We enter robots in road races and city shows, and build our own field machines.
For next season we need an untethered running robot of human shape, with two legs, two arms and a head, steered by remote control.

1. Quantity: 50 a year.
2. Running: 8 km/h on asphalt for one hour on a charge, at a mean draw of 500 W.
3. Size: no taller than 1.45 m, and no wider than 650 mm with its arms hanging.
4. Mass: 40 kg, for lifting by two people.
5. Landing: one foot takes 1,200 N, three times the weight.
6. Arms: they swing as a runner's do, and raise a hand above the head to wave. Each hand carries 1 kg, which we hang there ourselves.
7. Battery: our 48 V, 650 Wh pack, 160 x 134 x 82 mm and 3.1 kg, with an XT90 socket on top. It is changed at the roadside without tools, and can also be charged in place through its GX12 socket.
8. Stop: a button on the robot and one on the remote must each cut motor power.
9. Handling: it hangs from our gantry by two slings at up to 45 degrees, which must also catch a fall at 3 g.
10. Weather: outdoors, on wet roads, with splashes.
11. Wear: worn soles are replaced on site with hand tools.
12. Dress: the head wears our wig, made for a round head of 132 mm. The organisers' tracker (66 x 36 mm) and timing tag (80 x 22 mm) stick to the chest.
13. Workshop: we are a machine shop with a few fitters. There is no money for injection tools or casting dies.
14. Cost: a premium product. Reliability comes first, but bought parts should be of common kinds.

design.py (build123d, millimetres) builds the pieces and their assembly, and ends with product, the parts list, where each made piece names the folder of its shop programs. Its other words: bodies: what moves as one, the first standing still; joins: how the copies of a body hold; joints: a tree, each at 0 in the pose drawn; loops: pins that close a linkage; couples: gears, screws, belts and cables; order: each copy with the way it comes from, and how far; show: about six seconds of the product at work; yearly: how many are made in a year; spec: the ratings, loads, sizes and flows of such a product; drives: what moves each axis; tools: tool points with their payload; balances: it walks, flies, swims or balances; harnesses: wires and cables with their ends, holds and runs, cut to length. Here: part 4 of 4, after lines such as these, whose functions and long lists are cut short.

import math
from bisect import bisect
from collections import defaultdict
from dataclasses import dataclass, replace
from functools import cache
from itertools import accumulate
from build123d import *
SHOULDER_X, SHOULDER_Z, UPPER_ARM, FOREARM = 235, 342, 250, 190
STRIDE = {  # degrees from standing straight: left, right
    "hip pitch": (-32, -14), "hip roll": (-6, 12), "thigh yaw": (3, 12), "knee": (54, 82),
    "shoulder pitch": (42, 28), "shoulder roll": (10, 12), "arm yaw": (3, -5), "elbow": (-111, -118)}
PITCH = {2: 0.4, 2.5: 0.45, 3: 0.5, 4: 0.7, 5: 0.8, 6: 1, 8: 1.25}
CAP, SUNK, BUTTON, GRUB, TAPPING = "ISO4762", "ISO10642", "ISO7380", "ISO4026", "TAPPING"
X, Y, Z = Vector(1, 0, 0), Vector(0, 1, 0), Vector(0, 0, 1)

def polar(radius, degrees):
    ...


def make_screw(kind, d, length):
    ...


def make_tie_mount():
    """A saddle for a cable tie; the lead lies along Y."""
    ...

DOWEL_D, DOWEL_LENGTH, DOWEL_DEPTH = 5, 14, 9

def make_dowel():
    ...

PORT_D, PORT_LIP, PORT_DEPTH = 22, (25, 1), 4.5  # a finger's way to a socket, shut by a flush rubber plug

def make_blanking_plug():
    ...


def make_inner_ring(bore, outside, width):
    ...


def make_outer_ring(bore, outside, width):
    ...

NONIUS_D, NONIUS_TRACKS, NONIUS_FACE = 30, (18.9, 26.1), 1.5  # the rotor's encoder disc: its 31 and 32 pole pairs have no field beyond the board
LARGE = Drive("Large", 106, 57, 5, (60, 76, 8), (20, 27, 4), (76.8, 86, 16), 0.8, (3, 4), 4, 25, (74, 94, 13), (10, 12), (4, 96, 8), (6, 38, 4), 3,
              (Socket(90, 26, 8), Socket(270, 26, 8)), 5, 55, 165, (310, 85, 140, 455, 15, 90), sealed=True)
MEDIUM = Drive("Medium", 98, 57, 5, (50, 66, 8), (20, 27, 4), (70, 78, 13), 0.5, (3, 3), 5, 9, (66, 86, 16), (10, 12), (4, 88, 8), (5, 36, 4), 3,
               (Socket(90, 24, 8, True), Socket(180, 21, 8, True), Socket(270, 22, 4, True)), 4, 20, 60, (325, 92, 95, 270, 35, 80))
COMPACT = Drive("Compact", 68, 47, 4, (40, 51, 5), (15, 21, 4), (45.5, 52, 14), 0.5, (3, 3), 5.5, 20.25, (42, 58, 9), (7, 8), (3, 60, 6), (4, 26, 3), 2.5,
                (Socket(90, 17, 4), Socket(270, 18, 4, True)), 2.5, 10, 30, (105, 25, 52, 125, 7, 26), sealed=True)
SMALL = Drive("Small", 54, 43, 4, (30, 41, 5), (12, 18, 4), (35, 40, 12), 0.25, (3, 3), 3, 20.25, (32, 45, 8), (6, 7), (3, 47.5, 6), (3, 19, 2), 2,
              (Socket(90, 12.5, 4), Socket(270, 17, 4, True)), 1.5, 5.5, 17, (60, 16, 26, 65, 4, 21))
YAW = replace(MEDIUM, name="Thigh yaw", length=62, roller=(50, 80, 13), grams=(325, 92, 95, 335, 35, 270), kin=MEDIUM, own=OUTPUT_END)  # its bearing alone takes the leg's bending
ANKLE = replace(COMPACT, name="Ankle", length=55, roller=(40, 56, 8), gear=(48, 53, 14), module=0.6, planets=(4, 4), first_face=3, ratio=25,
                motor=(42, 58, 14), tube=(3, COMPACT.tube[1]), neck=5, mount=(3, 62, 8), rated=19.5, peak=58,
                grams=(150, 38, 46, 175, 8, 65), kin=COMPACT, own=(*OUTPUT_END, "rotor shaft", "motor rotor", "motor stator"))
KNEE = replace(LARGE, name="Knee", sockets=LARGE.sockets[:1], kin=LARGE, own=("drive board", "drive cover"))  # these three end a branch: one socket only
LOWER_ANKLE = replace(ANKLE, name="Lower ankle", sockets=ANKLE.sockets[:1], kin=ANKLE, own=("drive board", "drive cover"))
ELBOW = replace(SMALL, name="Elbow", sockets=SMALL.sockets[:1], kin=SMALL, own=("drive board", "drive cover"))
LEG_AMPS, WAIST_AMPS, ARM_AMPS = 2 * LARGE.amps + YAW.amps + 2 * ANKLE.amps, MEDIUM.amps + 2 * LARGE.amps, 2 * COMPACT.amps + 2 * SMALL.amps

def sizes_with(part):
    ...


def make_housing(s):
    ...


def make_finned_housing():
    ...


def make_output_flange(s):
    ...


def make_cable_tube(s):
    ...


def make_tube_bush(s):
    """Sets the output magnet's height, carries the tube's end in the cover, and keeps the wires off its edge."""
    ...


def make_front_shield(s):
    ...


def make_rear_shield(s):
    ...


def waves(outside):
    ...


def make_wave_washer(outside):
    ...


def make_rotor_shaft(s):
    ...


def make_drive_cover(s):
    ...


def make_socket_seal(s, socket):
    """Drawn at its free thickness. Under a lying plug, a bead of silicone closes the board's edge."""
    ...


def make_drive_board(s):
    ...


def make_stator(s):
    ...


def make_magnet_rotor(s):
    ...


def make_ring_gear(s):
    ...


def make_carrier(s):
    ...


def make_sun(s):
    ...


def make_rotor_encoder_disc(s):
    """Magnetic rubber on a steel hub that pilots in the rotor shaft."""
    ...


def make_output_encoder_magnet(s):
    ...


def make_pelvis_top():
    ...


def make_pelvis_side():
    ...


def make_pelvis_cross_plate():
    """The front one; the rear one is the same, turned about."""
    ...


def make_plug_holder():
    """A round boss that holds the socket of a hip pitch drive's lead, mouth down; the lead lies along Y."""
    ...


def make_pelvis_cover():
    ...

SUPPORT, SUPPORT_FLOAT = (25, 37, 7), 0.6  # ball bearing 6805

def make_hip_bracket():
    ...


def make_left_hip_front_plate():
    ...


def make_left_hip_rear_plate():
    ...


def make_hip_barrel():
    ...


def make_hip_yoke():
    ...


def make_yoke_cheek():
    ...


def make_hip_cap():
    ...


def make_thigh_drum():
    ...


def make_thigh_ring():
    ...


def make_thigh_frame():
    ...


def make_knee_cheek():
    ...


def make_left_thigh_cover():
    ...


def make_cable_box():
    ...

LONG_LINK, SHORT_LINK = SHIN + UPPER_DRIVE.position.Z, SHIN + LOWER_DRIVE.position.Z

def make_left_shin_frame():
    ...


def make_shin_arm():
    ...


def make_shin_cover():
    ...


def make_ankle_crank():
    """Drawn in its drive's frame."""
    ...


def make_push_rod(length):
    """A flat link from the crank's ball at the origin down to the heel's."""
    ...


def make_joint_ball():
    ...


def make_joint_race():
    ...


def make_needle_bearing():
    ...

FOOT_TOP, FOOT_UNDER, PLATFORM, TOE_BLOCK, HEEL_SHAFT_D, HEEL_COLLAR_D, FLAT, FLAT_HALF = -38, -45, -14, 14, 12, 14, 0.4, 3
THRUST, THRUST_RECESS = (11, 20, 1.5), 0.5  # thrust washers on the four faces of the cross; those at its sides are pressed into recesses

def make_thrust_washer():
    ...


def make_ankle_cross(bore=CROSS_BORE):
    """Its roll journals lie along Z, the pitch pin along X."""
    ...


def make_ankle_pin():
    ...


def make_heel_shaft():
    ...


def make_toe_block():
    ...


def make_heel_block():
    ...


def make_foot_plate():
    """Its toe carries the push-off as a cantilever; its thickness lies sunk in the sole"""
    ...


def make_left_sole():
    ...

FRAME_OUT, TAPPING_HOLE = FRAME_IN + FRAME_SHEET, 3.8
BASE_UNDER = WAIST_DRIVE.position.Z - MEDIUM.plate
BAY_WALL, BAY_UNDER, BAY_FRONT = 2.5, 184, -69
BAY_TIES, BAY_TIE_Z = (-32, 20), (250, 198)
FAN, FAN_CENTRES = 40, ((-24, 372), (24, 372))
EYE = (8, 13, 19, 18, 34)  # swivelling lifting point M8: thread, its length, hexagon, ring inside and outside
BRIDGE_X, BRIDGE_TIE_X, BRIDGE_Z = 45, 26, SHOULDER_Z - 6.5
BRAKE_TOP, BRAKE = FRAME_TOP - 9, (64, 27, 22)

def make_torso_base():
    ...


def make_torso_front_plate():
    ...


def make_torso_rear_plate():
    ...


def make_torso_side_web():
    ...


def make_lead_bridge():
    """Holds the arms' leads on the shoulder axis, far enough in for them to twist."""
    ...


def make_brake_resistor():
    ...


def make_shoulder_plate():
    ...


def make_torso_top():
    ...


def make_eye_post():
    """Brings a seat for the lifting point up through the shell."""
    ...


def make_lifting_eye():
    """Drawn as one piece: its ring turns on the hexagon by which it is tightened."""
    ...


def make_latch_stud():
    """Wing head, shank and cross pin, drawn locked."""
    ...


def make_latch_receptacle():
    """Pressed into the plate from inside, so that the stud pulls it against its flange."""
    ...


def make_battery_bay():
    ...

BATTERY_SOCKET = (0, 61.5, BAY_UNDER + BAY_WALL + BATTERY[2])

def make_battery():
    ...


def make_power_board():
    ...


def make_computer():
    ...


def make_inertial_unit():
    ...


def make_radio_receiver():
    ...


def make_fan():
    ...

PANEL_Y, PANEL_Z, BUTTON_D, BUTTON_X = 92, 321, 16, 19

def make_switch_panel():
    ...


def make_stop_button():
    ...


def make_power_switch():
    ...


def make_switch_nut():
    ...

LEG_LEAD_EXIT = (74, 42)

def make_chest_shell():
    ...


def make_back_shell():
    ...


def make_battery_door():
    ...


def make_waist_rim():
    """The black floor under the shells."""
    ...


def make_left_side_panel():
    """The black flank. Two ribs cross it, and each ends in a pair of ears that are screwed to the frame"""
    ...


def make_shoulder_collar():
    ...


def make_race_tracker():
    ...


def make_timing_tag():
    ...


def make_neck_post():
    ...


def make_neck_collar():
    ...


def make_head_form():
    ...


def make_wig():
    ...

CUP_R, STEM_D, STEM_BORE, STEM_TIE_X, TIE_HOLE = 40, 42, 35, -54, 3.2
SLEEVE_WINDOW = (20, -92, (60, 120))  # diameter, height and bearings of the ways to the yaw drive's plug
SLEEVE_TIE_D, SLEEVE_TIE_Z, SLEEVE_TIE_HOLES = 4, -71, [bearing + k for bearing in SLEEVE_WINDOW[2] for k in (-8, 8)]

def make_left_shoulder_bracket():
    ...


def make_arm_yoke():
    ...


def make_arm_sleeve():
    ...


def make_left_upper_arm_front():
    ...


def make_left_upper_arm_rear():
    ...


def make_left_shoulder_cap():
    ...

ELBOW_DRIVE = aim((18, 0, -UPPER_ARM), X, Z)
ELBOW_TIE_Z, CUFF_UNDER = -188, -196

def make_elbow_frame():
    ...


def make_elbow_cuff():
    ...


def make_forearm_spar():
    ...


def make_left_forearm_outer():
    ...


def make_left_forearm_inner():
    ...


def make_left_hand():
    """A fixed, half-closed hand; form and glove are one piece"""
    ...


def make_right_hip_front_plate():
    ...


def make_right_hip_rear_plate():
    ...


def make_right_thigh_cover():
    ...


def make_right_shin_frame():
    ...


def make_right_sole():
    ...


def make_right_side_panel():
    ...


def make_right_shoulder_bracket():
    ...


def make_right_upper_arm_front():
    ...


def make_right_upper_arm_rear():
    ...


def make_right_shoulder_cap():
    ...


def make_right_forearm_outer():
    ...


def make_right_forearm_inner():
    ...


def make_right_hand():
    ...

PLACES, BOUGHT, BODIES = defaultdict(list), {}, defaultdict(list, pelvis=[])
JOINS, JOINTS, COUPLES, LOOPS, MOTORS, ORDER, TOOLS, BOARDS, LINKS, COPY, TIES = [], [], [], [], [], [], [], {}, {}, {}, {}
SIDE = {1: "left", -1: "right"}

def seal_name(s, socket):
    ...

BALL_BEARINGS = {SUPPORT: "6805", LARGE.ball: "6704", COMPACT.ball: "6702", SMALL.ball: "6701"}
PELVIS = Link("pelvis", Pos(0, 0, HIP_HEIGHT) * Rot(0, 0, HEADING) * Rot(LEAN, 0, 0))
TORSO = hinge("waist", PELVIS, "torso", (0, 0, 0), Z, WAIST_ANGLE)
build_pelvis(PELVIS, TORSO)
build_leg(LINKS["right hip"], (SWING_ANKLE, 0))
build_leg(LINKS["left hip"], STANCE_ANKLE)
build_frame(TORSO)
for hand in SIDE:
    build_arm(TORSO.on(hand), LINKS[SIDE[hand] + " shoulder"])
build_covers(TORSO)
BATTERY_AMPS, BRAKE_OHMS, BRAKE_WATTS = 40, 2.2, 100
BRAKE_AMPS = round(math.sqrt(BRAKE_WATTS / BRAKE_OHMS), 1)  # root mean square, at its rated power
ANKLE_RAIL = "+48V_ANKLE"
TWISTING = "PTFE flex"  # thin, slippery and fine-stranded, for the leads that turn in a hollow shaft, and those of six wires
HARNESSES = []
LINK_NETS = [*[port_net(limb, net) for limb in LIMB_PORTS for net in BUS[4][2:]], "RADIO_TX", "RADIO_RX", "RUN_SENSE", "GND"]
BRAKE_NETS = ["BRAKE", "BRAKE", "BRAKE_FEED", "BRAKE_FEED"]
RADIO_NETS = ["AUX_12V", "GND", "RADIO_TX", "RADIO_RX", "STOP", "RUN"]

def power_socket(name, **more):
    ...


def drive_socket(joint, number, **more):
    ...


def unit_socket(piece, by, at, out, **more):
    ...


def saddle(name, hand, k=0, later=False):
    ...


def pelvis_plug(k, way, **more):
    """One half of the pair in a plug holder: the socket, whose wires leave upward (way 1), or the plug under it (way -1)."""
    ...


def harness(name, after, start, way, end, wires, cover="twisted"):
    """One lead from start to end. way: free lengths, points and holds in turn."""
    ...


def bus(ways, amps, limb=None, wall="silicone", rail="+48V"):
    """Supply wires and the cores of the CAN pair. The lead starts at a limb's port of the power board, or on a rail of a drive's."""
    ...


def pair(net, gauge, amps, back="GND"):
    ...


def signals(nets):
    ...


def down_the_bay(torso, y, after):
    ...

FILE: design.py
def wire_torso():
    at, last, hip = TORSO.point, "@switches", PELVIS.point
    harness("battery lead", last, power_socket("battery"), [78, at(0, 44, 312)], unit_socket("Battery-1", "XT90", BATTERY_SOCKET, Z, after="Battery-1"),
            pair("BATTERY", 10, BATTERY_AMPS), None)
    harness("brake lead", "@torso top", power_socket("brake"), [130, at(46, -32, 350), at(54, -12, 384)],
            unit_socket("Brake resistor-1", "lead", (BRAKE[0] / 2, 0, BRAKE_TOP - BRAKE[2] / 2), X, pitch=2.5), [(net, f"AWG18 {TWISTING} white", BRAKE_AMPS / 2) for net in BRAKE_NETS])
    harness("cut-out lead", "@torso top", power_socket("cut-out"), [145, at(14, 28, 335), at(46, 16, 376)],
            unit_socket("Brake resistor-1", "lead", (BRAKE[0] / 2, 9, BRAKE_TOP - BRAKE[2] / 2), X), pair("AUX_12V", 26, 0.2, "COOL"))
    harness("computer supply", last, power_socket("computer"), [42], unit_socket("Computer-1", "JST XH 2", (-14, -FRAME_OUT, 316), Y), pair("+12V", 22, 2.1))
    harness("computer link", last, power_socket("link"), [42], unit_socket("Computer-1", "JST GH 14", (17, -FRAME_OUT, 316), Y), signals(LINK_NETS))
    harness("radio lead", last, power_socket("radio"), [102, at(32, 42, 335), at(33, 56, 343)], unit_socket("Radio receiver-1", "JST GH 6", (63, FRAME_OUT + 10, 344), -X),
            pair("AUX_12V", 28, 0.1) + signals(RADIO_NETS[2:4]) + pair("STOP", 28, 0.2, "RUN"))
    harness("inertial lead", last, unit_socket("Computer-1", "JST GH 4", (0, -FRAME_OUT - 17, 298), -Z),
            [76, {"by": "tape", "on": "Battery bay-1", "at": at(0, BAY_FRONT - 1.3, 225), "along": TORSO.way(Z)}, 90],
            unit_socket("Inertial unit-1", "JST GH 4", (0, -FRAME_OUT - 10, 140), Z), pair("+5V", 28, 0.1) + signals(("USB_D+", "USB_D-")))
    for name, piece, x, nets in (("stop", "Stop button-1", BUTTON_X, ("COOL", "STOP")), ("switch", "Power switch-1", -BUTTON_X, ("ON", "GND"))):
        harness(name + " lead", last, power_socket(name), [60], unit_socket(piece, "solder", (x, PANEL_Y - 24, PANEL_Z), -Y, pitch=6), pair(nets[0], 26, 0.2, nets[1]))
    for hand, fan in ((-1, "Fan-1"), (1, "Fan-2")):
        harness(f"{SIDE[hand]} fan lead", last, power_socket(f"{SIDE[hand]} fan"), [85, at(hand * 20, 40, 330), at(hand * 16, 53, 343)],
                unit_socket(fan, "lead", (hand * 16, FRAME_OUT + 6, FAN_CENTRES[0][1] - FAN / 2), -Z), pair("AUX_12V", 26, 0.1))
    harness("waist feed", "Lead bridge-1", power_socket("waist"),
            [125, at(-65, -34, 322), *down_the_bay(TORSO.on(-1), BAY_TIES[0], "Lead bridge-1"), 145, at(-84, -24, 175), at(-30, 22, 176)],
            drive_socket("waist", 1), bus(8, WAIST_AMPS, limb="waist", wall=TWISTING), None)
    # The hip pitch drives get short leads on the bench, which end outside the cross plates; feed and loop are plugged there.
    harness("hip pitch feed", "Pelvis top-1", drive_socket("waist", 2, fitted_in_place=True),
            [278, at(11, 0, 176), at(0, 0, 150), hip(0, 0, 72), hip(0, 14, 58), hip(-4, 45, 57), hip(-24, 68, 45), hip(-30, 72, 24)],
            pelvis_plug(2, 1), bus(8, 2 * LARGE.amps, wall=TWISTING), "braid")
    harness("hip pitch inlet", "@right hip pitch drive", drive_socket("right hip pitch", 1), [78, hip(-5, 62, -2), hip(-8, 74, -14), hip(-20, 74, -25)],
            pelvis_plug(2, -1, mates="Hip pitch feed.b"), bus(8, 2 * LARGE.amps, wall=TWISTING), "braid")
    for k, (hand, word) in enumerate(SIDE.items()):
        harness(f"{word} hip pitch lead", f"@{word} hip pitch drive", drive_socket(f"{word} hip pitch", 2),
                [84, hip(hand * 5, -62, 3), hip(hand * 8, -71, 17), hip(hand * 19, -70, 29)], pelvis_plug(k, 1), bus(8, LARGE.amps, wall=TWISTING), "grey braid")
    harness("hip pitch link", "Pelvis cover-1", pelvis_plug(1, -1, mates="Right hip pitch lead.b", after="Pelvis cover-1"),
            [116, hip(-26, -73, -34), hip(0, -74, -50), hip(26, -73, -34)],
            pelvis_plug(0, -1, mates="Left hip pitch lead.b", after="Pelvis cover-1"), bus(8, LARGE.amps, wall=TWISTING), "white braid")


def wire_leg(hand):
    word, torso = SIDE[hand], TORSO.on(hand)
    hip, yoke, thigh, shin = (LINKS[f"{word} {body}"].point for body in ("hip", "yoke", "thigh", "shin"))
    post = {"tie": "Waist rim-1", "at": torso.point(LEG_LEAD_EXIT[0], LEG_LEAD_EXIT[1] - 7, BASE_UNDER + 8), "along": torso.way(Z)}
    harness(f"{word} leg feed", f"@{word} hip", power_socket(f"{word} leg", after="@switches"),
            [110, torso.point(75, 19, 320), *down_the_bay(torso, BAY_TIES[1], "@switches"), 108, post, 282, torso.point(80, 45, 68), hip(-25, 100, 20), hip(-44, 45, 36), saddle("hip", hand),
             110, hip(-30, -26, 46), hip(-4, -6, 54), hip(0, 11, 40)], drive_socket(f"{word} hip roll", 1, after="@switches"),
            bus(8, LEG_AMPS, limb=f"{word} leg", wall=TWISTING), "white braid")
    harness(f"{word} thigh feed", f"@{word} hip", drive_socket(f"{word} hip roll", 2),
            [112, hip(0, 12, -64), yoke(-8, 28, -60), yoke(-28, 32, -56), saddle("yoke", hand, later=True),
             205, yoke(-28, -2, -57), yoke(-10, -3, -58), yoke(0, 0, -72), thigh(0, 0, -145), thigh(0, 2, -170), thigh(0, 13, -183), thigh(0, 24, -170)],
            drive_socket(f"{word} thigh yaw", 1, after=f"@{word} yoke", fitted_in_place=True), bus(8, LEG_AMPS - LARGE.amps, wall=TWISTING), "braid")
    harness(f"{word} knee feed", f"@{word} yoke", drive_socket(f"{word} thigh yaw", 2), [100], drive_socket(f"{word} knee", 1, after=f"@{word} thigh"),
            bus(8, LARGE.amps, wall=TWISTING), "braid")
    harness(f"{word} ankle feed", f"@{word} yoke", drive_socket(f"{word} thigh yaw", 3),
            [78, thigh(-10, -16, -172), thigh(-30, -3, -170), saddle("knee", hand, later=True), 150, thigh(-50, -6, -240), shin(-54, -8, 0),
             saddle("shin", hand, later=True), 40, shin(-53, 0, -80)],
            drive_socket(f"{word} upper crank", 2, after=COPY["Shin arm", hand]), bus(4, 2 * ANKLE.amps, rail=ANKLE_RAIL), "braid")
    harness(f"{word} ankle link", f"@{word} lower crank drive", drive_socket(f"{word} upper crank", 1), [76, shin(0, 0, -145)], drive_socket(f"{word} lower crank", 1), bus(4, ANKLE.amps), "braid")


def wire_arm(hand):
    word, torso = SIDE[hand], TORSO.on(hand).point
    shoulder, upper, elbow = (LINKS[f"{word} {body}"] for body in ("shoulder", "upper arm", "elbow frame"))
    on_sleeve = lambda radius, z: upper.point(*polar(radius, SLEEVE_WINDOW[2][0]), z)
    on_bridge = {"tie": "Lead bridge-1", "at": torso(BRIDGE_TIE_X, 0, SHOULDER_Z), "along": TORSO.way(X)}
    in_stem = {"tie": COPY["shoulder bracket", hand], "at": shoulder.point(STEM_TIE_X, STEM_BORE / 2 - 2.2, 0), "along": shoulder.way(X)}
    on_web = {"tie": COPY["Elbow frame", hand], "at": elbow.point(ELBOW_DRIVE.position.X - 2, 0, ELBOW_TIE_Z), "along": elbow.way(Z)}
    harness(f"{word} arm feed", f"@{word} shoulder pitch drive", power_socket(f"{word} arm", after=f"@{word} shoulder plate"), [80, torso(70, -9, 314), torso(90, -3, 294)],
            drive_socket(f"{word} shoulder pitch", 1), bus(4, ARM_AMPS, limb=f"{word} arm"), None)
    harness(f"{word} shoulder link", COPY["stem screw", hand], drive_socket(f"{word} shoulder pitch", 2, fitted_in_place=True),
            [112, torso(30, 0, SHOULDER_Z + 26), torso(8, 0, SHOULDER_Z + 13), on_bridge, 162, torso(95, 0, SHOULDER_Z), shoulder.point(-82, 0, 0), in_stem, 26],
            drive_socket(f"{word} shoulder roll", 1, after=f"@{word} shoulder roll drive"), bus(4, ARM_AMPS - COMPACT.amps, wall=TWISTING), None)
    harness(f"{word} upper arm link", f"@{word} arm", drive_socket(f"{word} shoulder roll", 2),
            [138, shoulder.point(10, 44, 0), upper.point(-20, 38, -20), upper.point(5, 36, -48), {"tie": COPY["Arm sleeve", hand], "at": on_sleeve(32, SLEEVE_TIE_Z), "along": upper.way(Z)},
             32, on_sleeve(34, -84)], drive_socket(f"{word} arm yaw", 1), bus(4, 2 * SMALL.amps, wall=TWISTING), "braid")
    harness(f"{word} elbow link", f"@{word} elbow drive", drive_socket(f"{word} arm yaw", 2, fitted_in_place=True),
            [150, on_sleeve(-7, -66), upper.point(0, 0, -90), elbow.point(0, 0, -150), on_web, 62, elbow.point(-10, 0, -210)],
            drive_socket(f"{word} elbow", 1), bus(4, SMALL.amps, wall=TWISTING), None)


wire_torso()
for hand in SIDE:
    wire_leg(hand)
    wire_arm(hand)


def copies(piece, part):
    return [place * part for place in PLACES[piece]]


if __name__ == "__main__":
    assembly = Compound(children=[
        *copies("Torso base", make_torso_base()),  # Torso base
        *copies("Medium housing", make_housing(MEDIUM)),  # Medium housing
        *copies("Medium output bearing inner ring", make_inner_ring(*MEDIUM.roller)),  # Medium output bearing inner ring
        *copies("Medium output bearing outer ring", make_outer_ring(*MEDIUM.roller)),  # Medium output bearing outer ring
        *copies("Medium ring gear", make_ring_gear(MEDIUM)),  # Medium ring gear
        *copies("Medium planet carrier", make_carrier(MEDIUM)),  # Medium planet carrier
        *copies("Medium sun gear", make_sun(MEDIUM)),  # Medium sun gear
        *copies("Medium output flange", make_output_flange(MEDIUM)),  # Medium output flange
        *copies("Medium front shield", make_front_shield(MEDIUM)),  # Medium front shield
        *copies("Bearing 6704 inner ring", make_inner_ring(*LARGE.ball)),  # Bearing 6704 inner ring
        *copies("Bearing 6704 outer ring", make_outer_ring(*LARGE.ball)),  # Bearing 6704 outer ring
        *copies("Medium rotor shaft", make_rotor_shaft(MEDIUM)),  # Medium rotor shaft
        *copies("Medium motor rotor", make_magnet_rotor(MEDIUM)),  # Medium motor rotor
        *copies("Medium motor stator", make_stator(MEDIUM)),  # Medium motor stator
        *copies("Medium rear shield", make_rear_shield(MEDIUM)),  # Medium rear shield
        *copies("Medium rotor encoder disc", make_rotor_encoder_disc(MEDIUM)),  # Medium rotor encoder disc
        *copies("Medium cable tube", make_cable_tube(MEDIUM)),  # Medium cable tube
        *copies("Medium drive board", make_drive_board(MEDIUM)),  # Medium drive board
        *copies("Medium output encoder magnet", make_output_encoder_magnet(MEDIUM)),  # Medium output encoder magnet
        *copies("Medium tube bush", make_tube_bush(MEDIUM)),  # Medium tube bush
        *copies("Medium drive cover", make_drive_cover(MEDIUM)),  # Medium drive cover
        *copies("Left side panel", make_left_side_panel()),  # Left side panel
        *copies("Right side panel", make_right_side_panel()),  # Right side panel
        *copies("Waist rim", make_waist_rim()),  # Waist rim
        *copies("Pelvis top", make_pelvis_top()),  # Pelvis top
        *copies("Pelvis side", make_pelvis_side()),  # Pelvis side
        *copies("Large housing", make_housing(LARGE)),  # Large housing
        *copies("Large output bearing inner ring", make_inner_ring(*LARGE.roller)),  # Large output bearing inner ring
        *copies("Large output bearing outer ring", make_outer_ring(*LARGE.roller)),  # Large output bearing outer ring
        *copies("Large ring gear", make_ring_gear(LARGE)),  # Large ring gear
        *copies("Large planet carrier", make_carrier(LARGE)),  # Large planet carrier
        *copies("Large sun gear", make_sun(LARGE)),  # Large sun gear
        *copies("Large output flange", make_output_flange(LARGE)),  # Large output flange
        *copies("Large front shield", make_front_shield(LARGE)),  # Large front shield
        *copies("Large rotor shaft", make_rotor_shaft(LARGE)),  # Large rotor shaft
        *copies("Large motor rotor", make_magnet_rotor(LARGE)),  # Large motor rotor
        *copies("Large motor stator", make_stator(LARGE)),  # Large motor stator
        *copies("Large rear shield", make_rear_shield(LARGE)),  # Large rear shield
        *copies("Large rotor encoder disc", make_rotor_encoder_disc(LARGE)),  # Large rotor encoder disc
        *copies("Large cable tube", make_cable_tube(LARGE)),  # Large cable tube
        *copies("Large drive board", make_drive_board(LARGE)),  # Large drive board
        *copies("Large output encoder magnet", make_output_encoder_magnet(LARGE)),  # Large output encoder magnet
        *copies("Large tube bush", make_tube_bush(LARGE)),  # Large tube bush
        *copies("Wave washer 27", make_wave_washer(LARGE.ball[1])),  # Wave washer 27
        *copies("Large lying socket seal", make_socket_seal(LARGE, LARGE.sockets[0])),  # Large lying socket seal
        *copies("Large drive cover", make_drive_cover(LARGE)),  # Large drive cover
        *copies("Pelvis cross plate", make_pelvis_cross_plate()),  # Pelvis cross plate
        *copies("Tie mount", make_tie_mount()),  # Tie mount
        *copies("Plug holder", make_plug_holder()),  # Plug holder
        *copies("Pelvis cover", make_pelvis_cover()),  # Pelvis cover
        *copies("Hip bracket", make_hip_bracket()),  # Hip bracket
        *copies("Dowel", make_dowel()),  # Dowel
        *copies("Right hip front plate", make_right_hip_front_plate()),  # Right hip front plate
        *copies("Finned housing", make_finned_housing()),  # Finned housing
        *copies("Hip barrel", make_hip_barrel()),  # Hip barrel
        *copies("Right hip rear plate", make_right_hip_rear_plate()),  # Right hip rear plate
        *copies("Bearing 6805 inner ring", make_inner_ring(*SUPPORT)),  # Bearing 6805 inner ring
        *copies("Bearing 6805 outer ring", make_outer_ring(*SUPPORT)),  # Bearing 6805 outer ring
        *copies("Thigh drum", make_thigh_drum()),  # Thigh drum
        *copies("Thigh yaw housing", make_housing(YAW)),  # Thigh yaw housing
        *copies("Thigh yaw output bearing inner ring", make_inner_ring(*YAW.roller)),  # Thigh yaw output bearing inner ring
        *copies("Thigh yaw output bearing outer ring", make_outer_ring(*YAW.roller)),  # Thigh yaw output bearing outer ring
        *copies("Thigh yaw ring gear", make_ring_gear(YAW)),  # Thigh yaw ring gear
        *copies("Thigh yaw planet carrier", make_carrier(YAW)),  # Thigh yaw planet carrier
        *copies("Thigh yaw sun gear", make_sun(YAW)),  # Thigh yaw sun gear
        *copies("Thigh yaw output flange", make_output_flange(YAW)),  # Thigh yaw output flange
        *copies("Thigh yaw cable tube", make_cable_tube(YAW)),  # Thigh yaw cable tube
        *copies("Hip yoke", make_hip_yoke()),  # Hip yoke
        *copies("Yoke cheek", make_yoke_cheek()),  # Yoke cheek
        *copies("Thigh frame", make_thigh_frame()),  # Thigh frame
        *copies("Knee drive board", make_drive_board(KNEE)),  # Knee drive board
        *copies("Knee drive cover", make_drive_cover(KNEE)),  # Knee drive cover
        *copies("Thigh ring", make_thigh_ring()),  # Thigh ring
        *copies("Right thigh cover", make_right_thigh_cover()),  # Right thigh cover
        *copies("Knee cheek", make_knee_cheek()),  # Knee cheek
        *copies("Blanking plug", make_blanking_plug()),  # Blanking plug
        *copies("Right shin frame", make_right_shin_frame()),  # Right shin frame
        *copies("Foot plate", make_foot_plate()),  # Foot plate
        *copies("Heel block", make_heel_block()),  # Heel block
        *copies("Needle bearing", make_needle_bearing()),  # Needle bearing
        *copies("Heel shaft", make_heel_shaft()),  # Heel shaft
        *copies("Right sole", make_right_sole()),  # Right sole
        *copies("Ankle cross", make_ankle_cross()),  # Ankle cross

        *copies("Thrust washer", make_thrust_washer()),  # Thrust washer
        *copies("Ankle pin", make_ankle_pin()),  # Ankle pin
        *copies("Toe block", make_toe_block()),  # Toe block
        *copies("Compact housing", make_housing(COMPACT)),  # Compact housing
        *copies("Compact output bearing inner ring", make_inner_ring(*COMPACT.roller)),  # Compact output bearing inner ring
        *copies("Compact output bearing outer ring", make_outer_ring(*COMPACT.roller)),  # Compact output bearing outer ring
        *copies("Compact ring gear", make_ring_gear(COMPACT)),  # Compact ring gear
        *copies("Compact planet carrier", make_carrier(COMPACT)),  # Compact planet carrier
        *copies("Compact sun gear", make_sun(COMPACT)),  # Compact sun gear
        *copies("Compact output flange", make_output_flange(COMPACT)),  # Compact output flange
        *copies("Compact front shield", make_front_shield(COMPACT)),  # Compact front shield
        *copies("Bearing 6702 inner ring", make_inner_ring(*COMPACT.ball)),  # Bearing 6702 inner ring
        *copies("Bearing 6702 outer ring", make_outer_ring(*COMPACT.ball)),  # Bearing 6702 outer ring
        *copies("Compact rotor shaft", make_rotor_shaft(COMPACT)),  # Compact rotor shaft
        *copies("Compact motor rotor", make_magnet_rotor(COMPACT)),  # Compact motor rotor
        *copies("Compact motor stator", make_stator(COMPACT)),  # Compact motor stator
        *copies("Compact rear shield", make_rear_shield(COMPACT)),  # Compact rear shield
        *copies("Compact rotor encoder disc", make_rotor_encoder_disc(COMPACT)),  # Compact rotor encoder disc
        *copies("Compact cable tube", make_cable_tube(COMPACT)),  # Compact cable tube
        *copies("Compact drive board", make_drive_board(COMPACT)),  # Compact drive board
        *copies("Compact output encoder magnet", make_output_encoder_magnet(COMPACT)),  # Compact output encoder magnet
        *copies("Compact tube bush", make_tube_bush(COMPACT)),  # Compact tube bush
        *copies("Wave washer 21", make_wave_washer(COMPACT.ball[1])),  # Wave washer 21
        *copies("Compact lying socket seal", make_socket_seal(COMPACT, COMPACT.sockets[0])),  # Compact lying socket seal
        *copies("Compact upright socket seal", make_socket_seal(COMPACT, COMPACT.sockets[1])),  # Compact upright socket seal
        *copies("Compact drive cover", make_drive_cover(COMPACT)),  # Compact drive cover
        *copies("Ankle housing", make_housing(ANKLE)),  # Ankle housing
        *copies("Ankle output bearing inner ring", make_inner_ring(*ANKLE.roller)),  # Ankle output bearing inner ring
        *copies("Ankle output bearing outer ring", make_outer_ring(*ANKLE.roller)),  # Ankle output bearing outer ring
        *copies("Ankle ring gear", make_ring_gear(ANKLE)),  # Ankle ring gear
        *copies("Ankle planet carrier", make_carrier(ANKLE)),  # Ankle planet carrier
        *copies("Ankle sun gear", make_sun(ANKLE)),  # Ankle sun gear
        *copies("Ankle output flange", make_output_flange(ANKLE)),  # Ankle output flange
        *copies("Ankle cable tube", make_cable_tube(ANKLE)),  # Ankle cable tube
        *copies("Ankle rotor shaft", make_rotor_shaft(ANKLE)),  # Ankle rotor shaft
        *copies("Ankle motor rotor", make_magnet_rotor(ANKLE)),  # Ankle motor rotor
        *copies("Ankle motor stator", make_stator(ANKLE)),  # Ankle motor stator
        *copies("Lower ankle drive board", make_drive_board(LOWER_ANKLE)),  # Lower ankle drive board
        *copies("Lower ankle drive cover", make_drive_cover(LOWER_ANKLE)),  # Lower ankle drive cover
        *copies("Ankle crank", make_ankle_crank()),  # Ankle crank
        *copies("Long push rod", make_push_rod(LONG_LINK)),  # Long push rod
        *copies("Rod bearing race", make_joint_race()),  # Rod bearing race
        *copies("Rod bearing ball", make_joint_ball()),  # Rod bearing ball
        *copies("Short push rod", make_push_rod(SHORT_LINK)),  # Short push rod
        *copies("Shin cover", make_shin_cover()),  # Shin cover
        *copies("Shin arm", make_shin_arm()),  # Shin arm
        *copies("Cable box", make_cable_box()),  # Cable box
        *copies("Hip cap", make_hip_cap()),  # Hip cap
        *copies("Left hip front plate", make_left_hip_front_plate()),  # Left hip front plate
        *copies("Left hip rear plate", make_left_hip_rear_plate()),  # Left hip rear plate
        *copies("Left thigh cover", make_left_thigh_cover()),  # Left thigh cover
        *copies("Left shin frame", make_left_shin_frame()),  # Left shin frame
        *copies("Left sole", make_left_sole()),  # Left sole
        *copies("Torso front plate", make_torso_front_plate()),  # Torso front plate
        *copies("Torso rear plate", make_torso_rear_plate()),  # Torso rear plate
        *copies("Torso side web", make_torso_side_web()),  # Torso side web
        *copies("Lead bridge", make_lead_bridge()),  # Lead bridge
        *copies("Brake resistor", make_brake_resistor()),  # Brake resistor
        *copies("Battery bay", make_battery_bay()),  # Battery bay
        *copies("Power board", make_power_board()),  # Power board
        *copies("Shoulder plate", make_shoulder_plate()),  # Shoulder plate
        *copies("Computer", make_computer()),  # Computer
        *copies("Inertial unit", make_inertial_unit()),  # Inertial unit
        *copies("Radio receiver", make_radio_receiver()),  # Radio receiver
        *copies("Fan", make_fan()),  # Fan
        *copies("Switch panel", make_switch_panel()),  # Switch panel
        *copies("Stop button", make_stop_button()),  # Stop button
        *copies("Switch nut", make_switch_nut()),  # Switch nut
        *copies("Power switch", make_power_switch()),  # Power switch
        *copies("Torso top", make_torso_top()),  # Torso top
        *copies("Neck post", make_neck_post()),  # Neck post
        *copies("Eye post", make_eye_post()),  # Eye post
        *copies("Lifting eye", make_lifting_eye()),  # Lifting eye
        *copies("Shoulder collar", make_shoulder_collar()),  # Shoulder collar
        *copies("Left shoulder bracket", make_left_shoulder_bracket()),  # Left shoulder bracket
        *copies("Arm sleeve", make_arm_sleeve()),  # Arm sleeve
        *copies("Small housing", make_housing(SMALL)),  # Small housing
        *copies("Small output bearing inner ring", make_inner_ring(*SMALL.roller)),  # Small output bearing inner ring
        *copies("Small output bearing outer ring", make_outer_ring(*SMALL.roller)),  # Small output bearing outer ring
        *copies("Small ring gear", make_ring_gear(SMALL)),  # Small ring gear
        *copies("Small planet carrier", make_carrier(SMALL)),  # Small planet carrier
        *copies("Small sun gear", make_sun(SMALL)),  # Small sun gear
        *copies("Small output flange", make_output_flange(SMALL)),  # Small output flange
        *copies("Small front shield", make_front_shield(SMALL)),  # Small front shield
        *copies("Bearing 6701 inner ring", make_inner_ring(*SMALL.ball)),  # Bearing 6701 inner ring
        *copies("Bearing 6701 outer ring", make_outer_ring(*SMALL.ball)),  # Bearing 6701 outer ring
        *copies("Small rotor shaft", make_rotor_shaft(SMALL)),  # Small rotor shaft
        *copies("Small motor rotor", make_magnet_rotor(SMALL)),  # Small motor rotor
        *copies("Small motor stator", make_stator(SMALL)),  # Small motor stator
        *copies("Small rear shield", make_rear_shield(SMALL)),  # Small rear shield
        *copies("Small rotor encoder disc", make_rotor_encoder_disc(SMALL)),  # Small rotor encoder disc
        *copies("Small cable tube", make_cable_tube(SMALL)),  # Small cable tube
        *copies("Small drive board", make_drive_board(SMALL)),  # Small drive board
        *copies("Small output encoder magnet", make_output_encoder_magnet(SMALL)),  # Small output encoder magnet
        *copies("Small tube bush", make_tube_bush(SMALL)),  # Small tube bush
        *copies("Wave washer 18", make_wave_washer(SMALL.ball[1])),  # Wave washer 18
        *copies("Small drive cover", make_drive_cover(SMALL)),  # Small drive cover
        *copies("Elbow drive board", make_drive_board(ELBOW)),  # Elbow drive board
        *copies("Elbow drive cover", make_drive_cover(ELBOW)),  # Elbow drive cover
        *copies("Arm yoke", make_arm_yoke()),  # Arm yoke
        *copies("Elbow frame", make_elbow_frame()),  # Elbow frame
        *copies("Elbow cuff", make_elbow_cuff()),  # Elbow cuff
        *copies("Forearm spar", make_forearm_spar()),  # Forearm spar
        *copies("Left shoulder cap", make_left_shoulder_cap()),  # Left shoulder cap
        *copies("Left upper arm front", make_left_upper_arm_front()),  # Left upper arm front
        *copies("Left upper arm rear", make_left_upper_arm_rear()),  # Left upper arm rear
        *copies("Left forearm outer", make_left_forearm_outer()),  # Left forearm outer
        *copies("Left forearm inner", make_left_forearm_inner()),  # Left forearm inner
        *copies("Left hand", make_left_hand()),  # Left hand
        *copies("Right shoulder bracket", make_right_shoulder_bracket()),  # Right shoulder bracket
        *copies("Right shoulder cap", make_right_shoulder_cap()),  # Right shoulder cap
        *copies("Right upper arm front", make_right_upper_arm_front()),  # Right upper arm front
        *copies("Right upper arm rear", make_right_upper_arm_rear()),  # Right upper arm rear
        *copies("Right forearm outer", make_right_forearm_outer()),  # Right forearm outer
        *copies("Right forearm inner", make_right_forearm_inner()),  # Right forearm inner
        *copies("Right hand", make_right_hand()),  # Right hand
        *copies("Chest shell", make_chest_shell()),  # Chest shell
        *copies("Back shell", make_back_shell()),  # Back shell
        *copies("Battery", make_battery()),  # Battery
        *copies("Battery door", make_battery_door()),  # Battery door
        *copies("Latch stud", make_latch_stud()),  # Latch stud
        *copies("Latch receptacle", make_latch_receptacle()),  # Latch receptacle
        *copies("Race tracker", make_race_tracker()),  # Race tracker
        *copies("Timing tag", make_timing_tag()),  # Timing tag
        *copies("Neck collar", make_neck_collar()),  # Neck collar
        *copies("Head form", make_head_form()),  # Head form
        *copies("Wig", make_wig()),  # Wig
        *copies("Button screw M3x14, thread lock", make_screw(BUTTON, 3, 14)),  # Button screw M3x14, thread lock
        *copies("Button screw M3x6, thread lock", make_screw(BUTTON, 3, 6)),  # Button screw M3x6, thread lock
        *copies("Button screw M3x8, thread lock", make_screw(BUTTON, 3, 8)),  # Button screw M3x8, thread lock
        *copies("Button screw M4x10, thread lock", make_screw(BUTTON, 4, 10)),  # Button screw M4x10, thread lock
        *copies("Button screw M4x12, thread lock", make_screw(BUTTON, 4, 12)),  # Button screw M4x12, thread lock
        *copies("Button screw M4x8, thread lock", make_screw(BUTTON, 4, 8)),  # Button screw M4x8, thread lock
        *copies("Button screw M5x14, thread lock", make_screw(BUTTON, 5, 14)),  # Button screw M5x14, thread lock
        *copies("Button screw M5x20, thread lock", make_screw(BUTTON, 5, 20)),  # Button screw M5x20, thread lock
        *copies("Button screw M6x20, thread lock", make_screw(BUTTON, 6, 20)),  # Button screw M6x20, thread lock
        *copies("Cap screw M2.5x5, thread lock", make_screw(CAP, 2.5, 5)),  # Cap screw M2.5x5, thread lock
        *copies("Cap screw M2.5x8, thread lock", make_screw(CAP, 2.5, 8)),  # Cap screw M2.5x8, thread lock
        *copies("Cap screw M2x5, thread lock", make_screw(CAP, 2, 5)),  # Cap screw M2x5, thread lock
        *copies("Cap screw M2x8, thread lock", make_screw(CAP, 2, 8)),  # Cap screw M2x8, thread lock
        *copies("Cap screw M3x16, thread lock", make_screw(CAP, 3, 16)),  # Cap screw M3x16, thread lock
        *copies("Cap screw M3x8, thread lock", make_screw(CAP, 3, 8)),  # Cap screw M3x8, thread lock
        *copies("Cap screw M4x12, thread lock", make_screw(CAP, 4, 12)),  # Cap screw M4x12, thread lock
        *copies("Cap screw M4x16, thread lock", make_screw(CAP, 4, 16)),  # Cap screw M4x16, thread lock
        *copies("Cap screw M5x14, thread lock", make_screw(CAP, 5, 14)),  # Cap screw M5x14, thread lock
        *copies("Cap screw M5x20, thread lock", make_screw(CAP, 5, 20)),  # Cap screw M5x20, thread lock
        *copies("Cap screw M6x18, thread lock", make_screw(CAP, 6, 18)),  # Cap screw M6x18, thread lock
        *copies("Cap screw M8x20, thread lock", make_screw(CAP, 8, 20)),  # Cap screw M8x20, thread lock
        *copies("Countersunk screw M3x10, thread lock", make_screw(SUNK, 3, 10)),  # Countersunk screw M3x10, thread lock
        *copies("Countersunk screw M3x14, thread lock", make_screw(SUNK, 3, 14)),  # Countersunk screw M3x14, thread lock
        *copies("Countersunk screw M3x6, thread lock", make_screw(SUNK, 3, 6)),  # Countersunk screw M3x6, thread lock
        *copies("Countersunk screw M3x8, thread lock", make_screw(SUNK, 3, 8)),  # Countersunk screw M3x8, thread lock
        *copies("Countersunk screw M4x12, thread lock", make_screw(SUNK, 4, 12)),  # Countersunk screw M4x12, thread lock
        *copies("Countersunk screw M4x16, thread lock", make_screw(SUNK, 4, 16)),  # Countersunk screw M4x16, thread lock
        *copies("Countersunk screw M4x8, thread lock", make_screw(SUNK, 4, 8)),  # Countersunk screw M4x8, thread lock
        *copies("Countersunk screw M5x14, thread lock", make_screw(SUNK, 5, 14)),  # Countersunk screw M5x14, thread lock
        *copies("Countersunk screw M5x16, thread lock", make_screw(SUNK, 5, 16)),  # Countersunk screw M5x16, thread lock
        *copies("Countersunk screw M6x20, thread lock", make_screw(SUNK, 6, 20)),  # Countersunk screw M6x20, thread lock
        *copies("Set screw M3x12, thread lock", make_screw(GRUB, 3, 12)),  # Set screw M3x12, thread lock
        *copies("Set screw M5x5, thread lock", make_screw(GRUB, 5, 5)),  # Set screw M5x5, thread lock
        *copies("Set screw M5x10, thread lock", make_screw(GRUB, 5, 10)),  # Set screw M5x10, thread lock
        *copies("Tapping screw 2.9x13", make_screw(TAPPING, 2.9, 13)),  # Tapping screw 2.9x13
        *copies("Tapping screw 2.9x16", make_screw(TAPPING, 2.9, 16)),  # Tapping screw 2.9x16
        *copies("Tapping screw 2.9x9.5", make_screw(TAPPING, 2.9, 9.5)),  # Tapping screw 2.9x9.5
    ])


def drive_pieces(*parts):
    return [f"{s.name} {part}" for part in parts for s in sizes_with(part)]


WHITE, PEARL, BLACK, GLOVE = "#e9e9e6 paint", "#c9cac7 paint", "#151516 plastic", "#2b2325 plastic"
MADE = {  # material and finish: pieces
    ("aluminium 7075-T6", "anodised aluminium"): (
        "Pelvis top", "Pelvis side", "Pelvis cross plate", "Hip bracket", "hip front plate", "hip rear plate", "Hip yoke", "Yoke cheek", "Thigh frame", "Knee cheek",
        "shin frame", "Shin arm", "Toe block", "Heel block", "Foot plate", "Arm yoke", "Forearm spar", "Finned housing",
        "Thigh drum", *drive_pieces("housing", "output flange")),
    ("aluminium 7075-T6", "aluminium"): ("Eye post", *drive_pieces("rotor shaft")),
    ("aluminium 7075-T6", "black anodised aluminium"): ("shoulder bracket", "Elbow frame"),
    ("aluminium 7075-T6", "dark grey anodised aluminium"): ("Ankle crank", "Long push rod", "Short push rod"),
    ("aluminium 6061-T6", "anodised aluminium"): ("Hip barrel", "Thigh ring", *drive_pieces("drive cover")),
    ("aluminium 6061-T6", "aluminium"): ("Torso base", "Torso top", "Torso front plate", "Torso rear plate", "Shoulder plate", "Neck post", "Arm sleeve",
                                         "Torso side web", *drive_pieces("front shield", "rear shield")),
    ("stainless steel 304", "stainless steel"): drive_pieces("cable tube"),
    ("acetal (POM)", BLACK): drive_pieces("tube bush"),
    ("foam", BLACK): tuple(seal_name(s, socket) for s in sizes_with("seal") if s.sealed for socket in s.sockets),  # closed-cell EPDM
    ("alloy steel 42CrMo4", "nickel"): ("Heel shaft",),  # bar sold quenched and tempered
    ("case-hardening steel 16MnCr5", "nickel"): ("Ankle cross", "Ankle pin"),
    ("PA12", WHITE): ("Chest shell", "Back shell", "Battery door", "Switch panel", "Head form"),
    ("PA12", PEARL): ("Plug holder", "Hip cap", "thigh cover", "Shin cover", "upper arm front", "upper arm rear", "Elbow cuff", "forearm outer", "forearm inner"),
    ("PA12", BLACK): ("Pelvis cover", "Cable box", "Waist rim", "side panel", "Shoulder collar", "shoulder cap", "Neck collar", "Battery bay", "Lead bridge"),
    ("PA12", GLOVE): ("hand",),
    ("foam", "white plastic"): ("sole",),
    ("FR4", "green plastic"): ("Power board", *drive_pieces("drive board"))}
PIECES = {name: {"folder": name.lower().replace(" ", "_"), "material": material, "finish": finish}
          for (material, finish), pieces in MADE.items() for piece in pieces for name in ([piece] if piece[0].isupper() else [f"Left {piece}", f"Right {piece}"])}


def buy(piece, what, material, finish, grams=None, **more):
    BOUGHT[piece] = {"bought": what, "material": material, "finish": finish, **({"grams": grams} if grams else {}), **more}


def buy_bearing(name, what, grams):
    for ring, share in (("inner", 0.45), ("outer", 0.55)):
        buy(f"{name} {ring} ring", what, "bearing steel 100Cr6", "steel", round(grams * share, 1))


for (size, number), grams in zip(BALL_BEARINGS.items(), (22, 6, 3.4, 3)):
    buy_bearing(f"Bearing {number}", "sealed ball bearing {} {} x {} x {}".format(number, *size), grams)
for s in sizes_with("motor stator"):  # motors, reducers, their bearings and magnets have the sizes of their class, not of one catalogue
    motor = f"frameless brushless motor {s.motor[1]} x {s.motor[2]}, 48 V, {s.rated / s.ratio / 0.92:.2f} N m rated, with thermistor"
    buy(f"{s.name} motor stator", motor, "copper", "copper", s.grams[0])
    buy(f"{s.name} motor rotor", motor, "steel", "blackened steel", s.grams[1])
for s in sizes_with("planet carrier"):
    reducer = (f"hollow two-stage planetary reducer set {s.gear[1]} x {s.gear[2]}, ratio {s.ratio}, bore {s.hollow:g}, module {s.module}, case-hardened, "
               f"first stage {s.planets[0]} planets {s.first_face:g} wide, output stage {s.planets[1]} planets {s.output_face:g} wide")
    buy_bearing(f"{s.name} output bearing", "sealed crossed roller bearing {} x {} x {}".format(*s.roller), s.grams[5])
    buy(f"{s.name} ring gear", reducer, "steel", "steel", s.grams[2])
    buy(f"{s.name} planet carrier", reducer, "steel", "steel", s.grams[3], threads=[
        {"male": False, "d": s.output[0], "pitch": PITCH[s.output[0]], "from": [*p, -0.7], "to": [*p, s.gear_front - 0.4]} for p in s.output_holes])
    buy(f"{s.name} sun gear", reducer, "steel", "steel", s.grams[4])
for s in sizes_with("rotor encoder disc"):
    buy(f"{s.name} rotor encoder disc", f"two-track nonius encoder magnet disc {NONIUS_D} x 1, 32 and 31 pole pairs, on a hub {s.sun_stub:g}", "steel", "blackened steel", 4)
    buy(f"{s.name} output encoder magnet", f"diametric encoder ring magnet {s.output_magnet_d} x 2", "neodymium", "nickel")
    buy(f"Wave washer {s.ball[1]}", f"bearing preload wave washer for a bore of {s.ball[1]}, with {waves(s.ball[1])} waves", "spring steel", "blackened steel", flexible=True)
BOUGHT["Dowel"] = {"bought": f"ISO2338 {DOWEL_D}x{DOWEL_LENGTH}", "finish": "steel"}
buy("Needle bearing", "sealed drawn-cup needle bearing HK1012-2RS", "bearing steel 100Cr6", "steel", 4.5)
buy("Thrust washer", "polymer thrust washer {} x {} x {}".format(*THRUST), "PA6-GF30", "#4a4a4c plastic")
buy("Rod bearing ball", "spherical plain bearing GEG6", "bearing steel 100Cr6", "steel", 5)
buy("Rod bearing race", "spherical plain bearing GEG6", "bearing steel 100Cr6", "steel", 3)
buy("Battery", "lithium battery pack 13S3P 48 V 13.5 Ah 650 Wh with protection, thermistor, XT90 socket and GX12 charging socket", "ABS", BLACK, 3100)
buy("Computer", "embedded computer 12 V 25 W with five CAN channels and heat sink", "aluminium", "black anodised aluminium", 300)
buy("Inertial unit", "nine-axis inertial measurement unit, USB 5 V 0.5 W", "aluminium", "#c0281e paint", 30)
buy("Radio receiver", "2.4 GHz remote control receiver, 12 V 1 W, with a relay that the remote's emergency stop opens", "PA6", BLACK, 25)
buy("Brake resistor", f"aluminium-housed wirewound resistor {BRAKE_OHMS} ohm, rated {BRAKE_WATTS} W, with leads and a thermal cut-out that opens at 100 C", "aluminium", "anodised aluminium", 110)
buy("Fan", "fan 40 x 10, 12 V 1 W", "PBT", BLACK, 15)
buy("Stop button", "emergency stop button 16 mm, latching, one opener, 60 V 1 A", "PA6", "#c0281e plastic", 14,
    threads=[{"male": True, "d": BUTTON_D, "pitch": 1, "from": [0, 0, 0], "to": [0, 0, -10]}])
buy("Power switch", "latching push switch 16 mm, 60 V 1 A", "stainless steel", "stainless steel", 14, threads=BOUGHT["Stop button"]["threads"])
buy("Switch nut", "panel nut M16 x 1", "brass", "nickel", 3, threads=[{"male": False, "d": BUTTON_D, "pitch": 1, "from": [0, 0, -3], "to": [0, 0, -6]}])
buy("Lifting eye", "swivelling lifting point M8, forged and tempered, rated 300 kg from any side", "steel", "zinc steel", 55,
    threads=[{"male": True, "d": EYE[0], "pitch": PITCH[EYE[0]], "from": [0, 0, 0], "to": [0, 0, -EYE[1]]}])
for piece, grams in (("Latch stud", 15), ("Latch receptacle", 5)):
    buy(piece, "quarter-turn latch: captive sprung wing stud 6 mm and knurled press-in receptacle", "stainless steel", "stainless steel", grams)
buy("Blanking plug", f"flush rubber blanking plug for a hole of {PORT_D}", "rubber EPDM", "#b9bcbf plastic")
buy("Tie mount", "screw-on cable tie saddle 15 x 9.5", "PA6", "#e4e0d4 plastic")
buy("Race tracker", "self-contained race position tracker", "ABS", "#2a2c38 plastic", 45)
buy("Timing tag", "passive race timing tag", "ABS", "#dcdcd8 plastic", 12)
buy("Wig", "wig of synthetic locks", "fabric", "#0c0c0d fabric", 300)


def stride(**angles):
    return {f"{SIDE[hand]} {kind}": pair[hand < 0] - STRIDE[kind][hand < 0] for key, pair in angles.items() for kind in [key.replace("_", " ")] for hand in SIDE}


def ankles(left, right, tilt=0):
    return {f"{word} {which} crank": turn + way * tilt for word, turn in (("left", left), ("right", right)) for which, way in (("upper", 1), ("lower", -1))}


RUN = [
    {"waist": 10, **ankles(20, -20, 6), **stride(hip_pitch=(8, -62), hip_roll=(0, 2), thigh_yaw=(0, 0), knee=(36, 80), shoulder_pitch=(-15, 55), elbow=(-115, -85))},
    {"waist": 0, **ankles(35, -38), **stride(hip_pitch=(-20, -32), hip_roll=(5, -2), thigh_yaw=(5, 0), knee=(105, 54), shoulder_pitch=(25, 38), elbow=(-112, -105))},
    {"waist": -10, **ankles(15, -15, -6), **stride(hip_pitch=(-62, 8), hip_roll=(2, 0), thigh_yaw=(0, 0), knee=(80, 36), shoulder_pitch=(55, -15), elbow=(-85, -115))},
    {"waist": 0, **ankles(0, 0), **{f"{word} {kind}": 0 for word in SIDE.values() for kind in STRIDE}}]
WAVE = [{"waist": -20, "right shoulder pitch": -40, "right shoulder roll": 75, "right arm yaw": 75, "right elbow": bend} for bend in (20, 75, 20)]

product = {
    "name": "Running humanoid robot",
    "yearly": 50,
    "pieces": {**PIECES, **BOUGHT},
    "bodies": dict(BODIES), "joins": JOINS, "joints": JOINTS, "loops": LOOPS, "couples": COUPLES, "drives": MOTORS, "tools": TOOLS,
    "harnesses": HARNESSES, "order": ORDER, "balances": True,
    "show": [*[{"move": pose, "seconds": 0.45} for pose in RUN * 2], *[{"move": pose, "seconds": 0.7} for pose in WAVE + RUN[-1:]]],
    "spec": {"grams": 40000, "volts": 48, "watts": 500, "run_hours": 1, "use": "outdoor",
             "loads": [{"on": COPY["Foot plate", 1], "newtons": 1200, "way": Z, "at": LINKS["left foot"].point(0, -20, FOOT_UNDER)}]},  # a landing at three times the weight
}
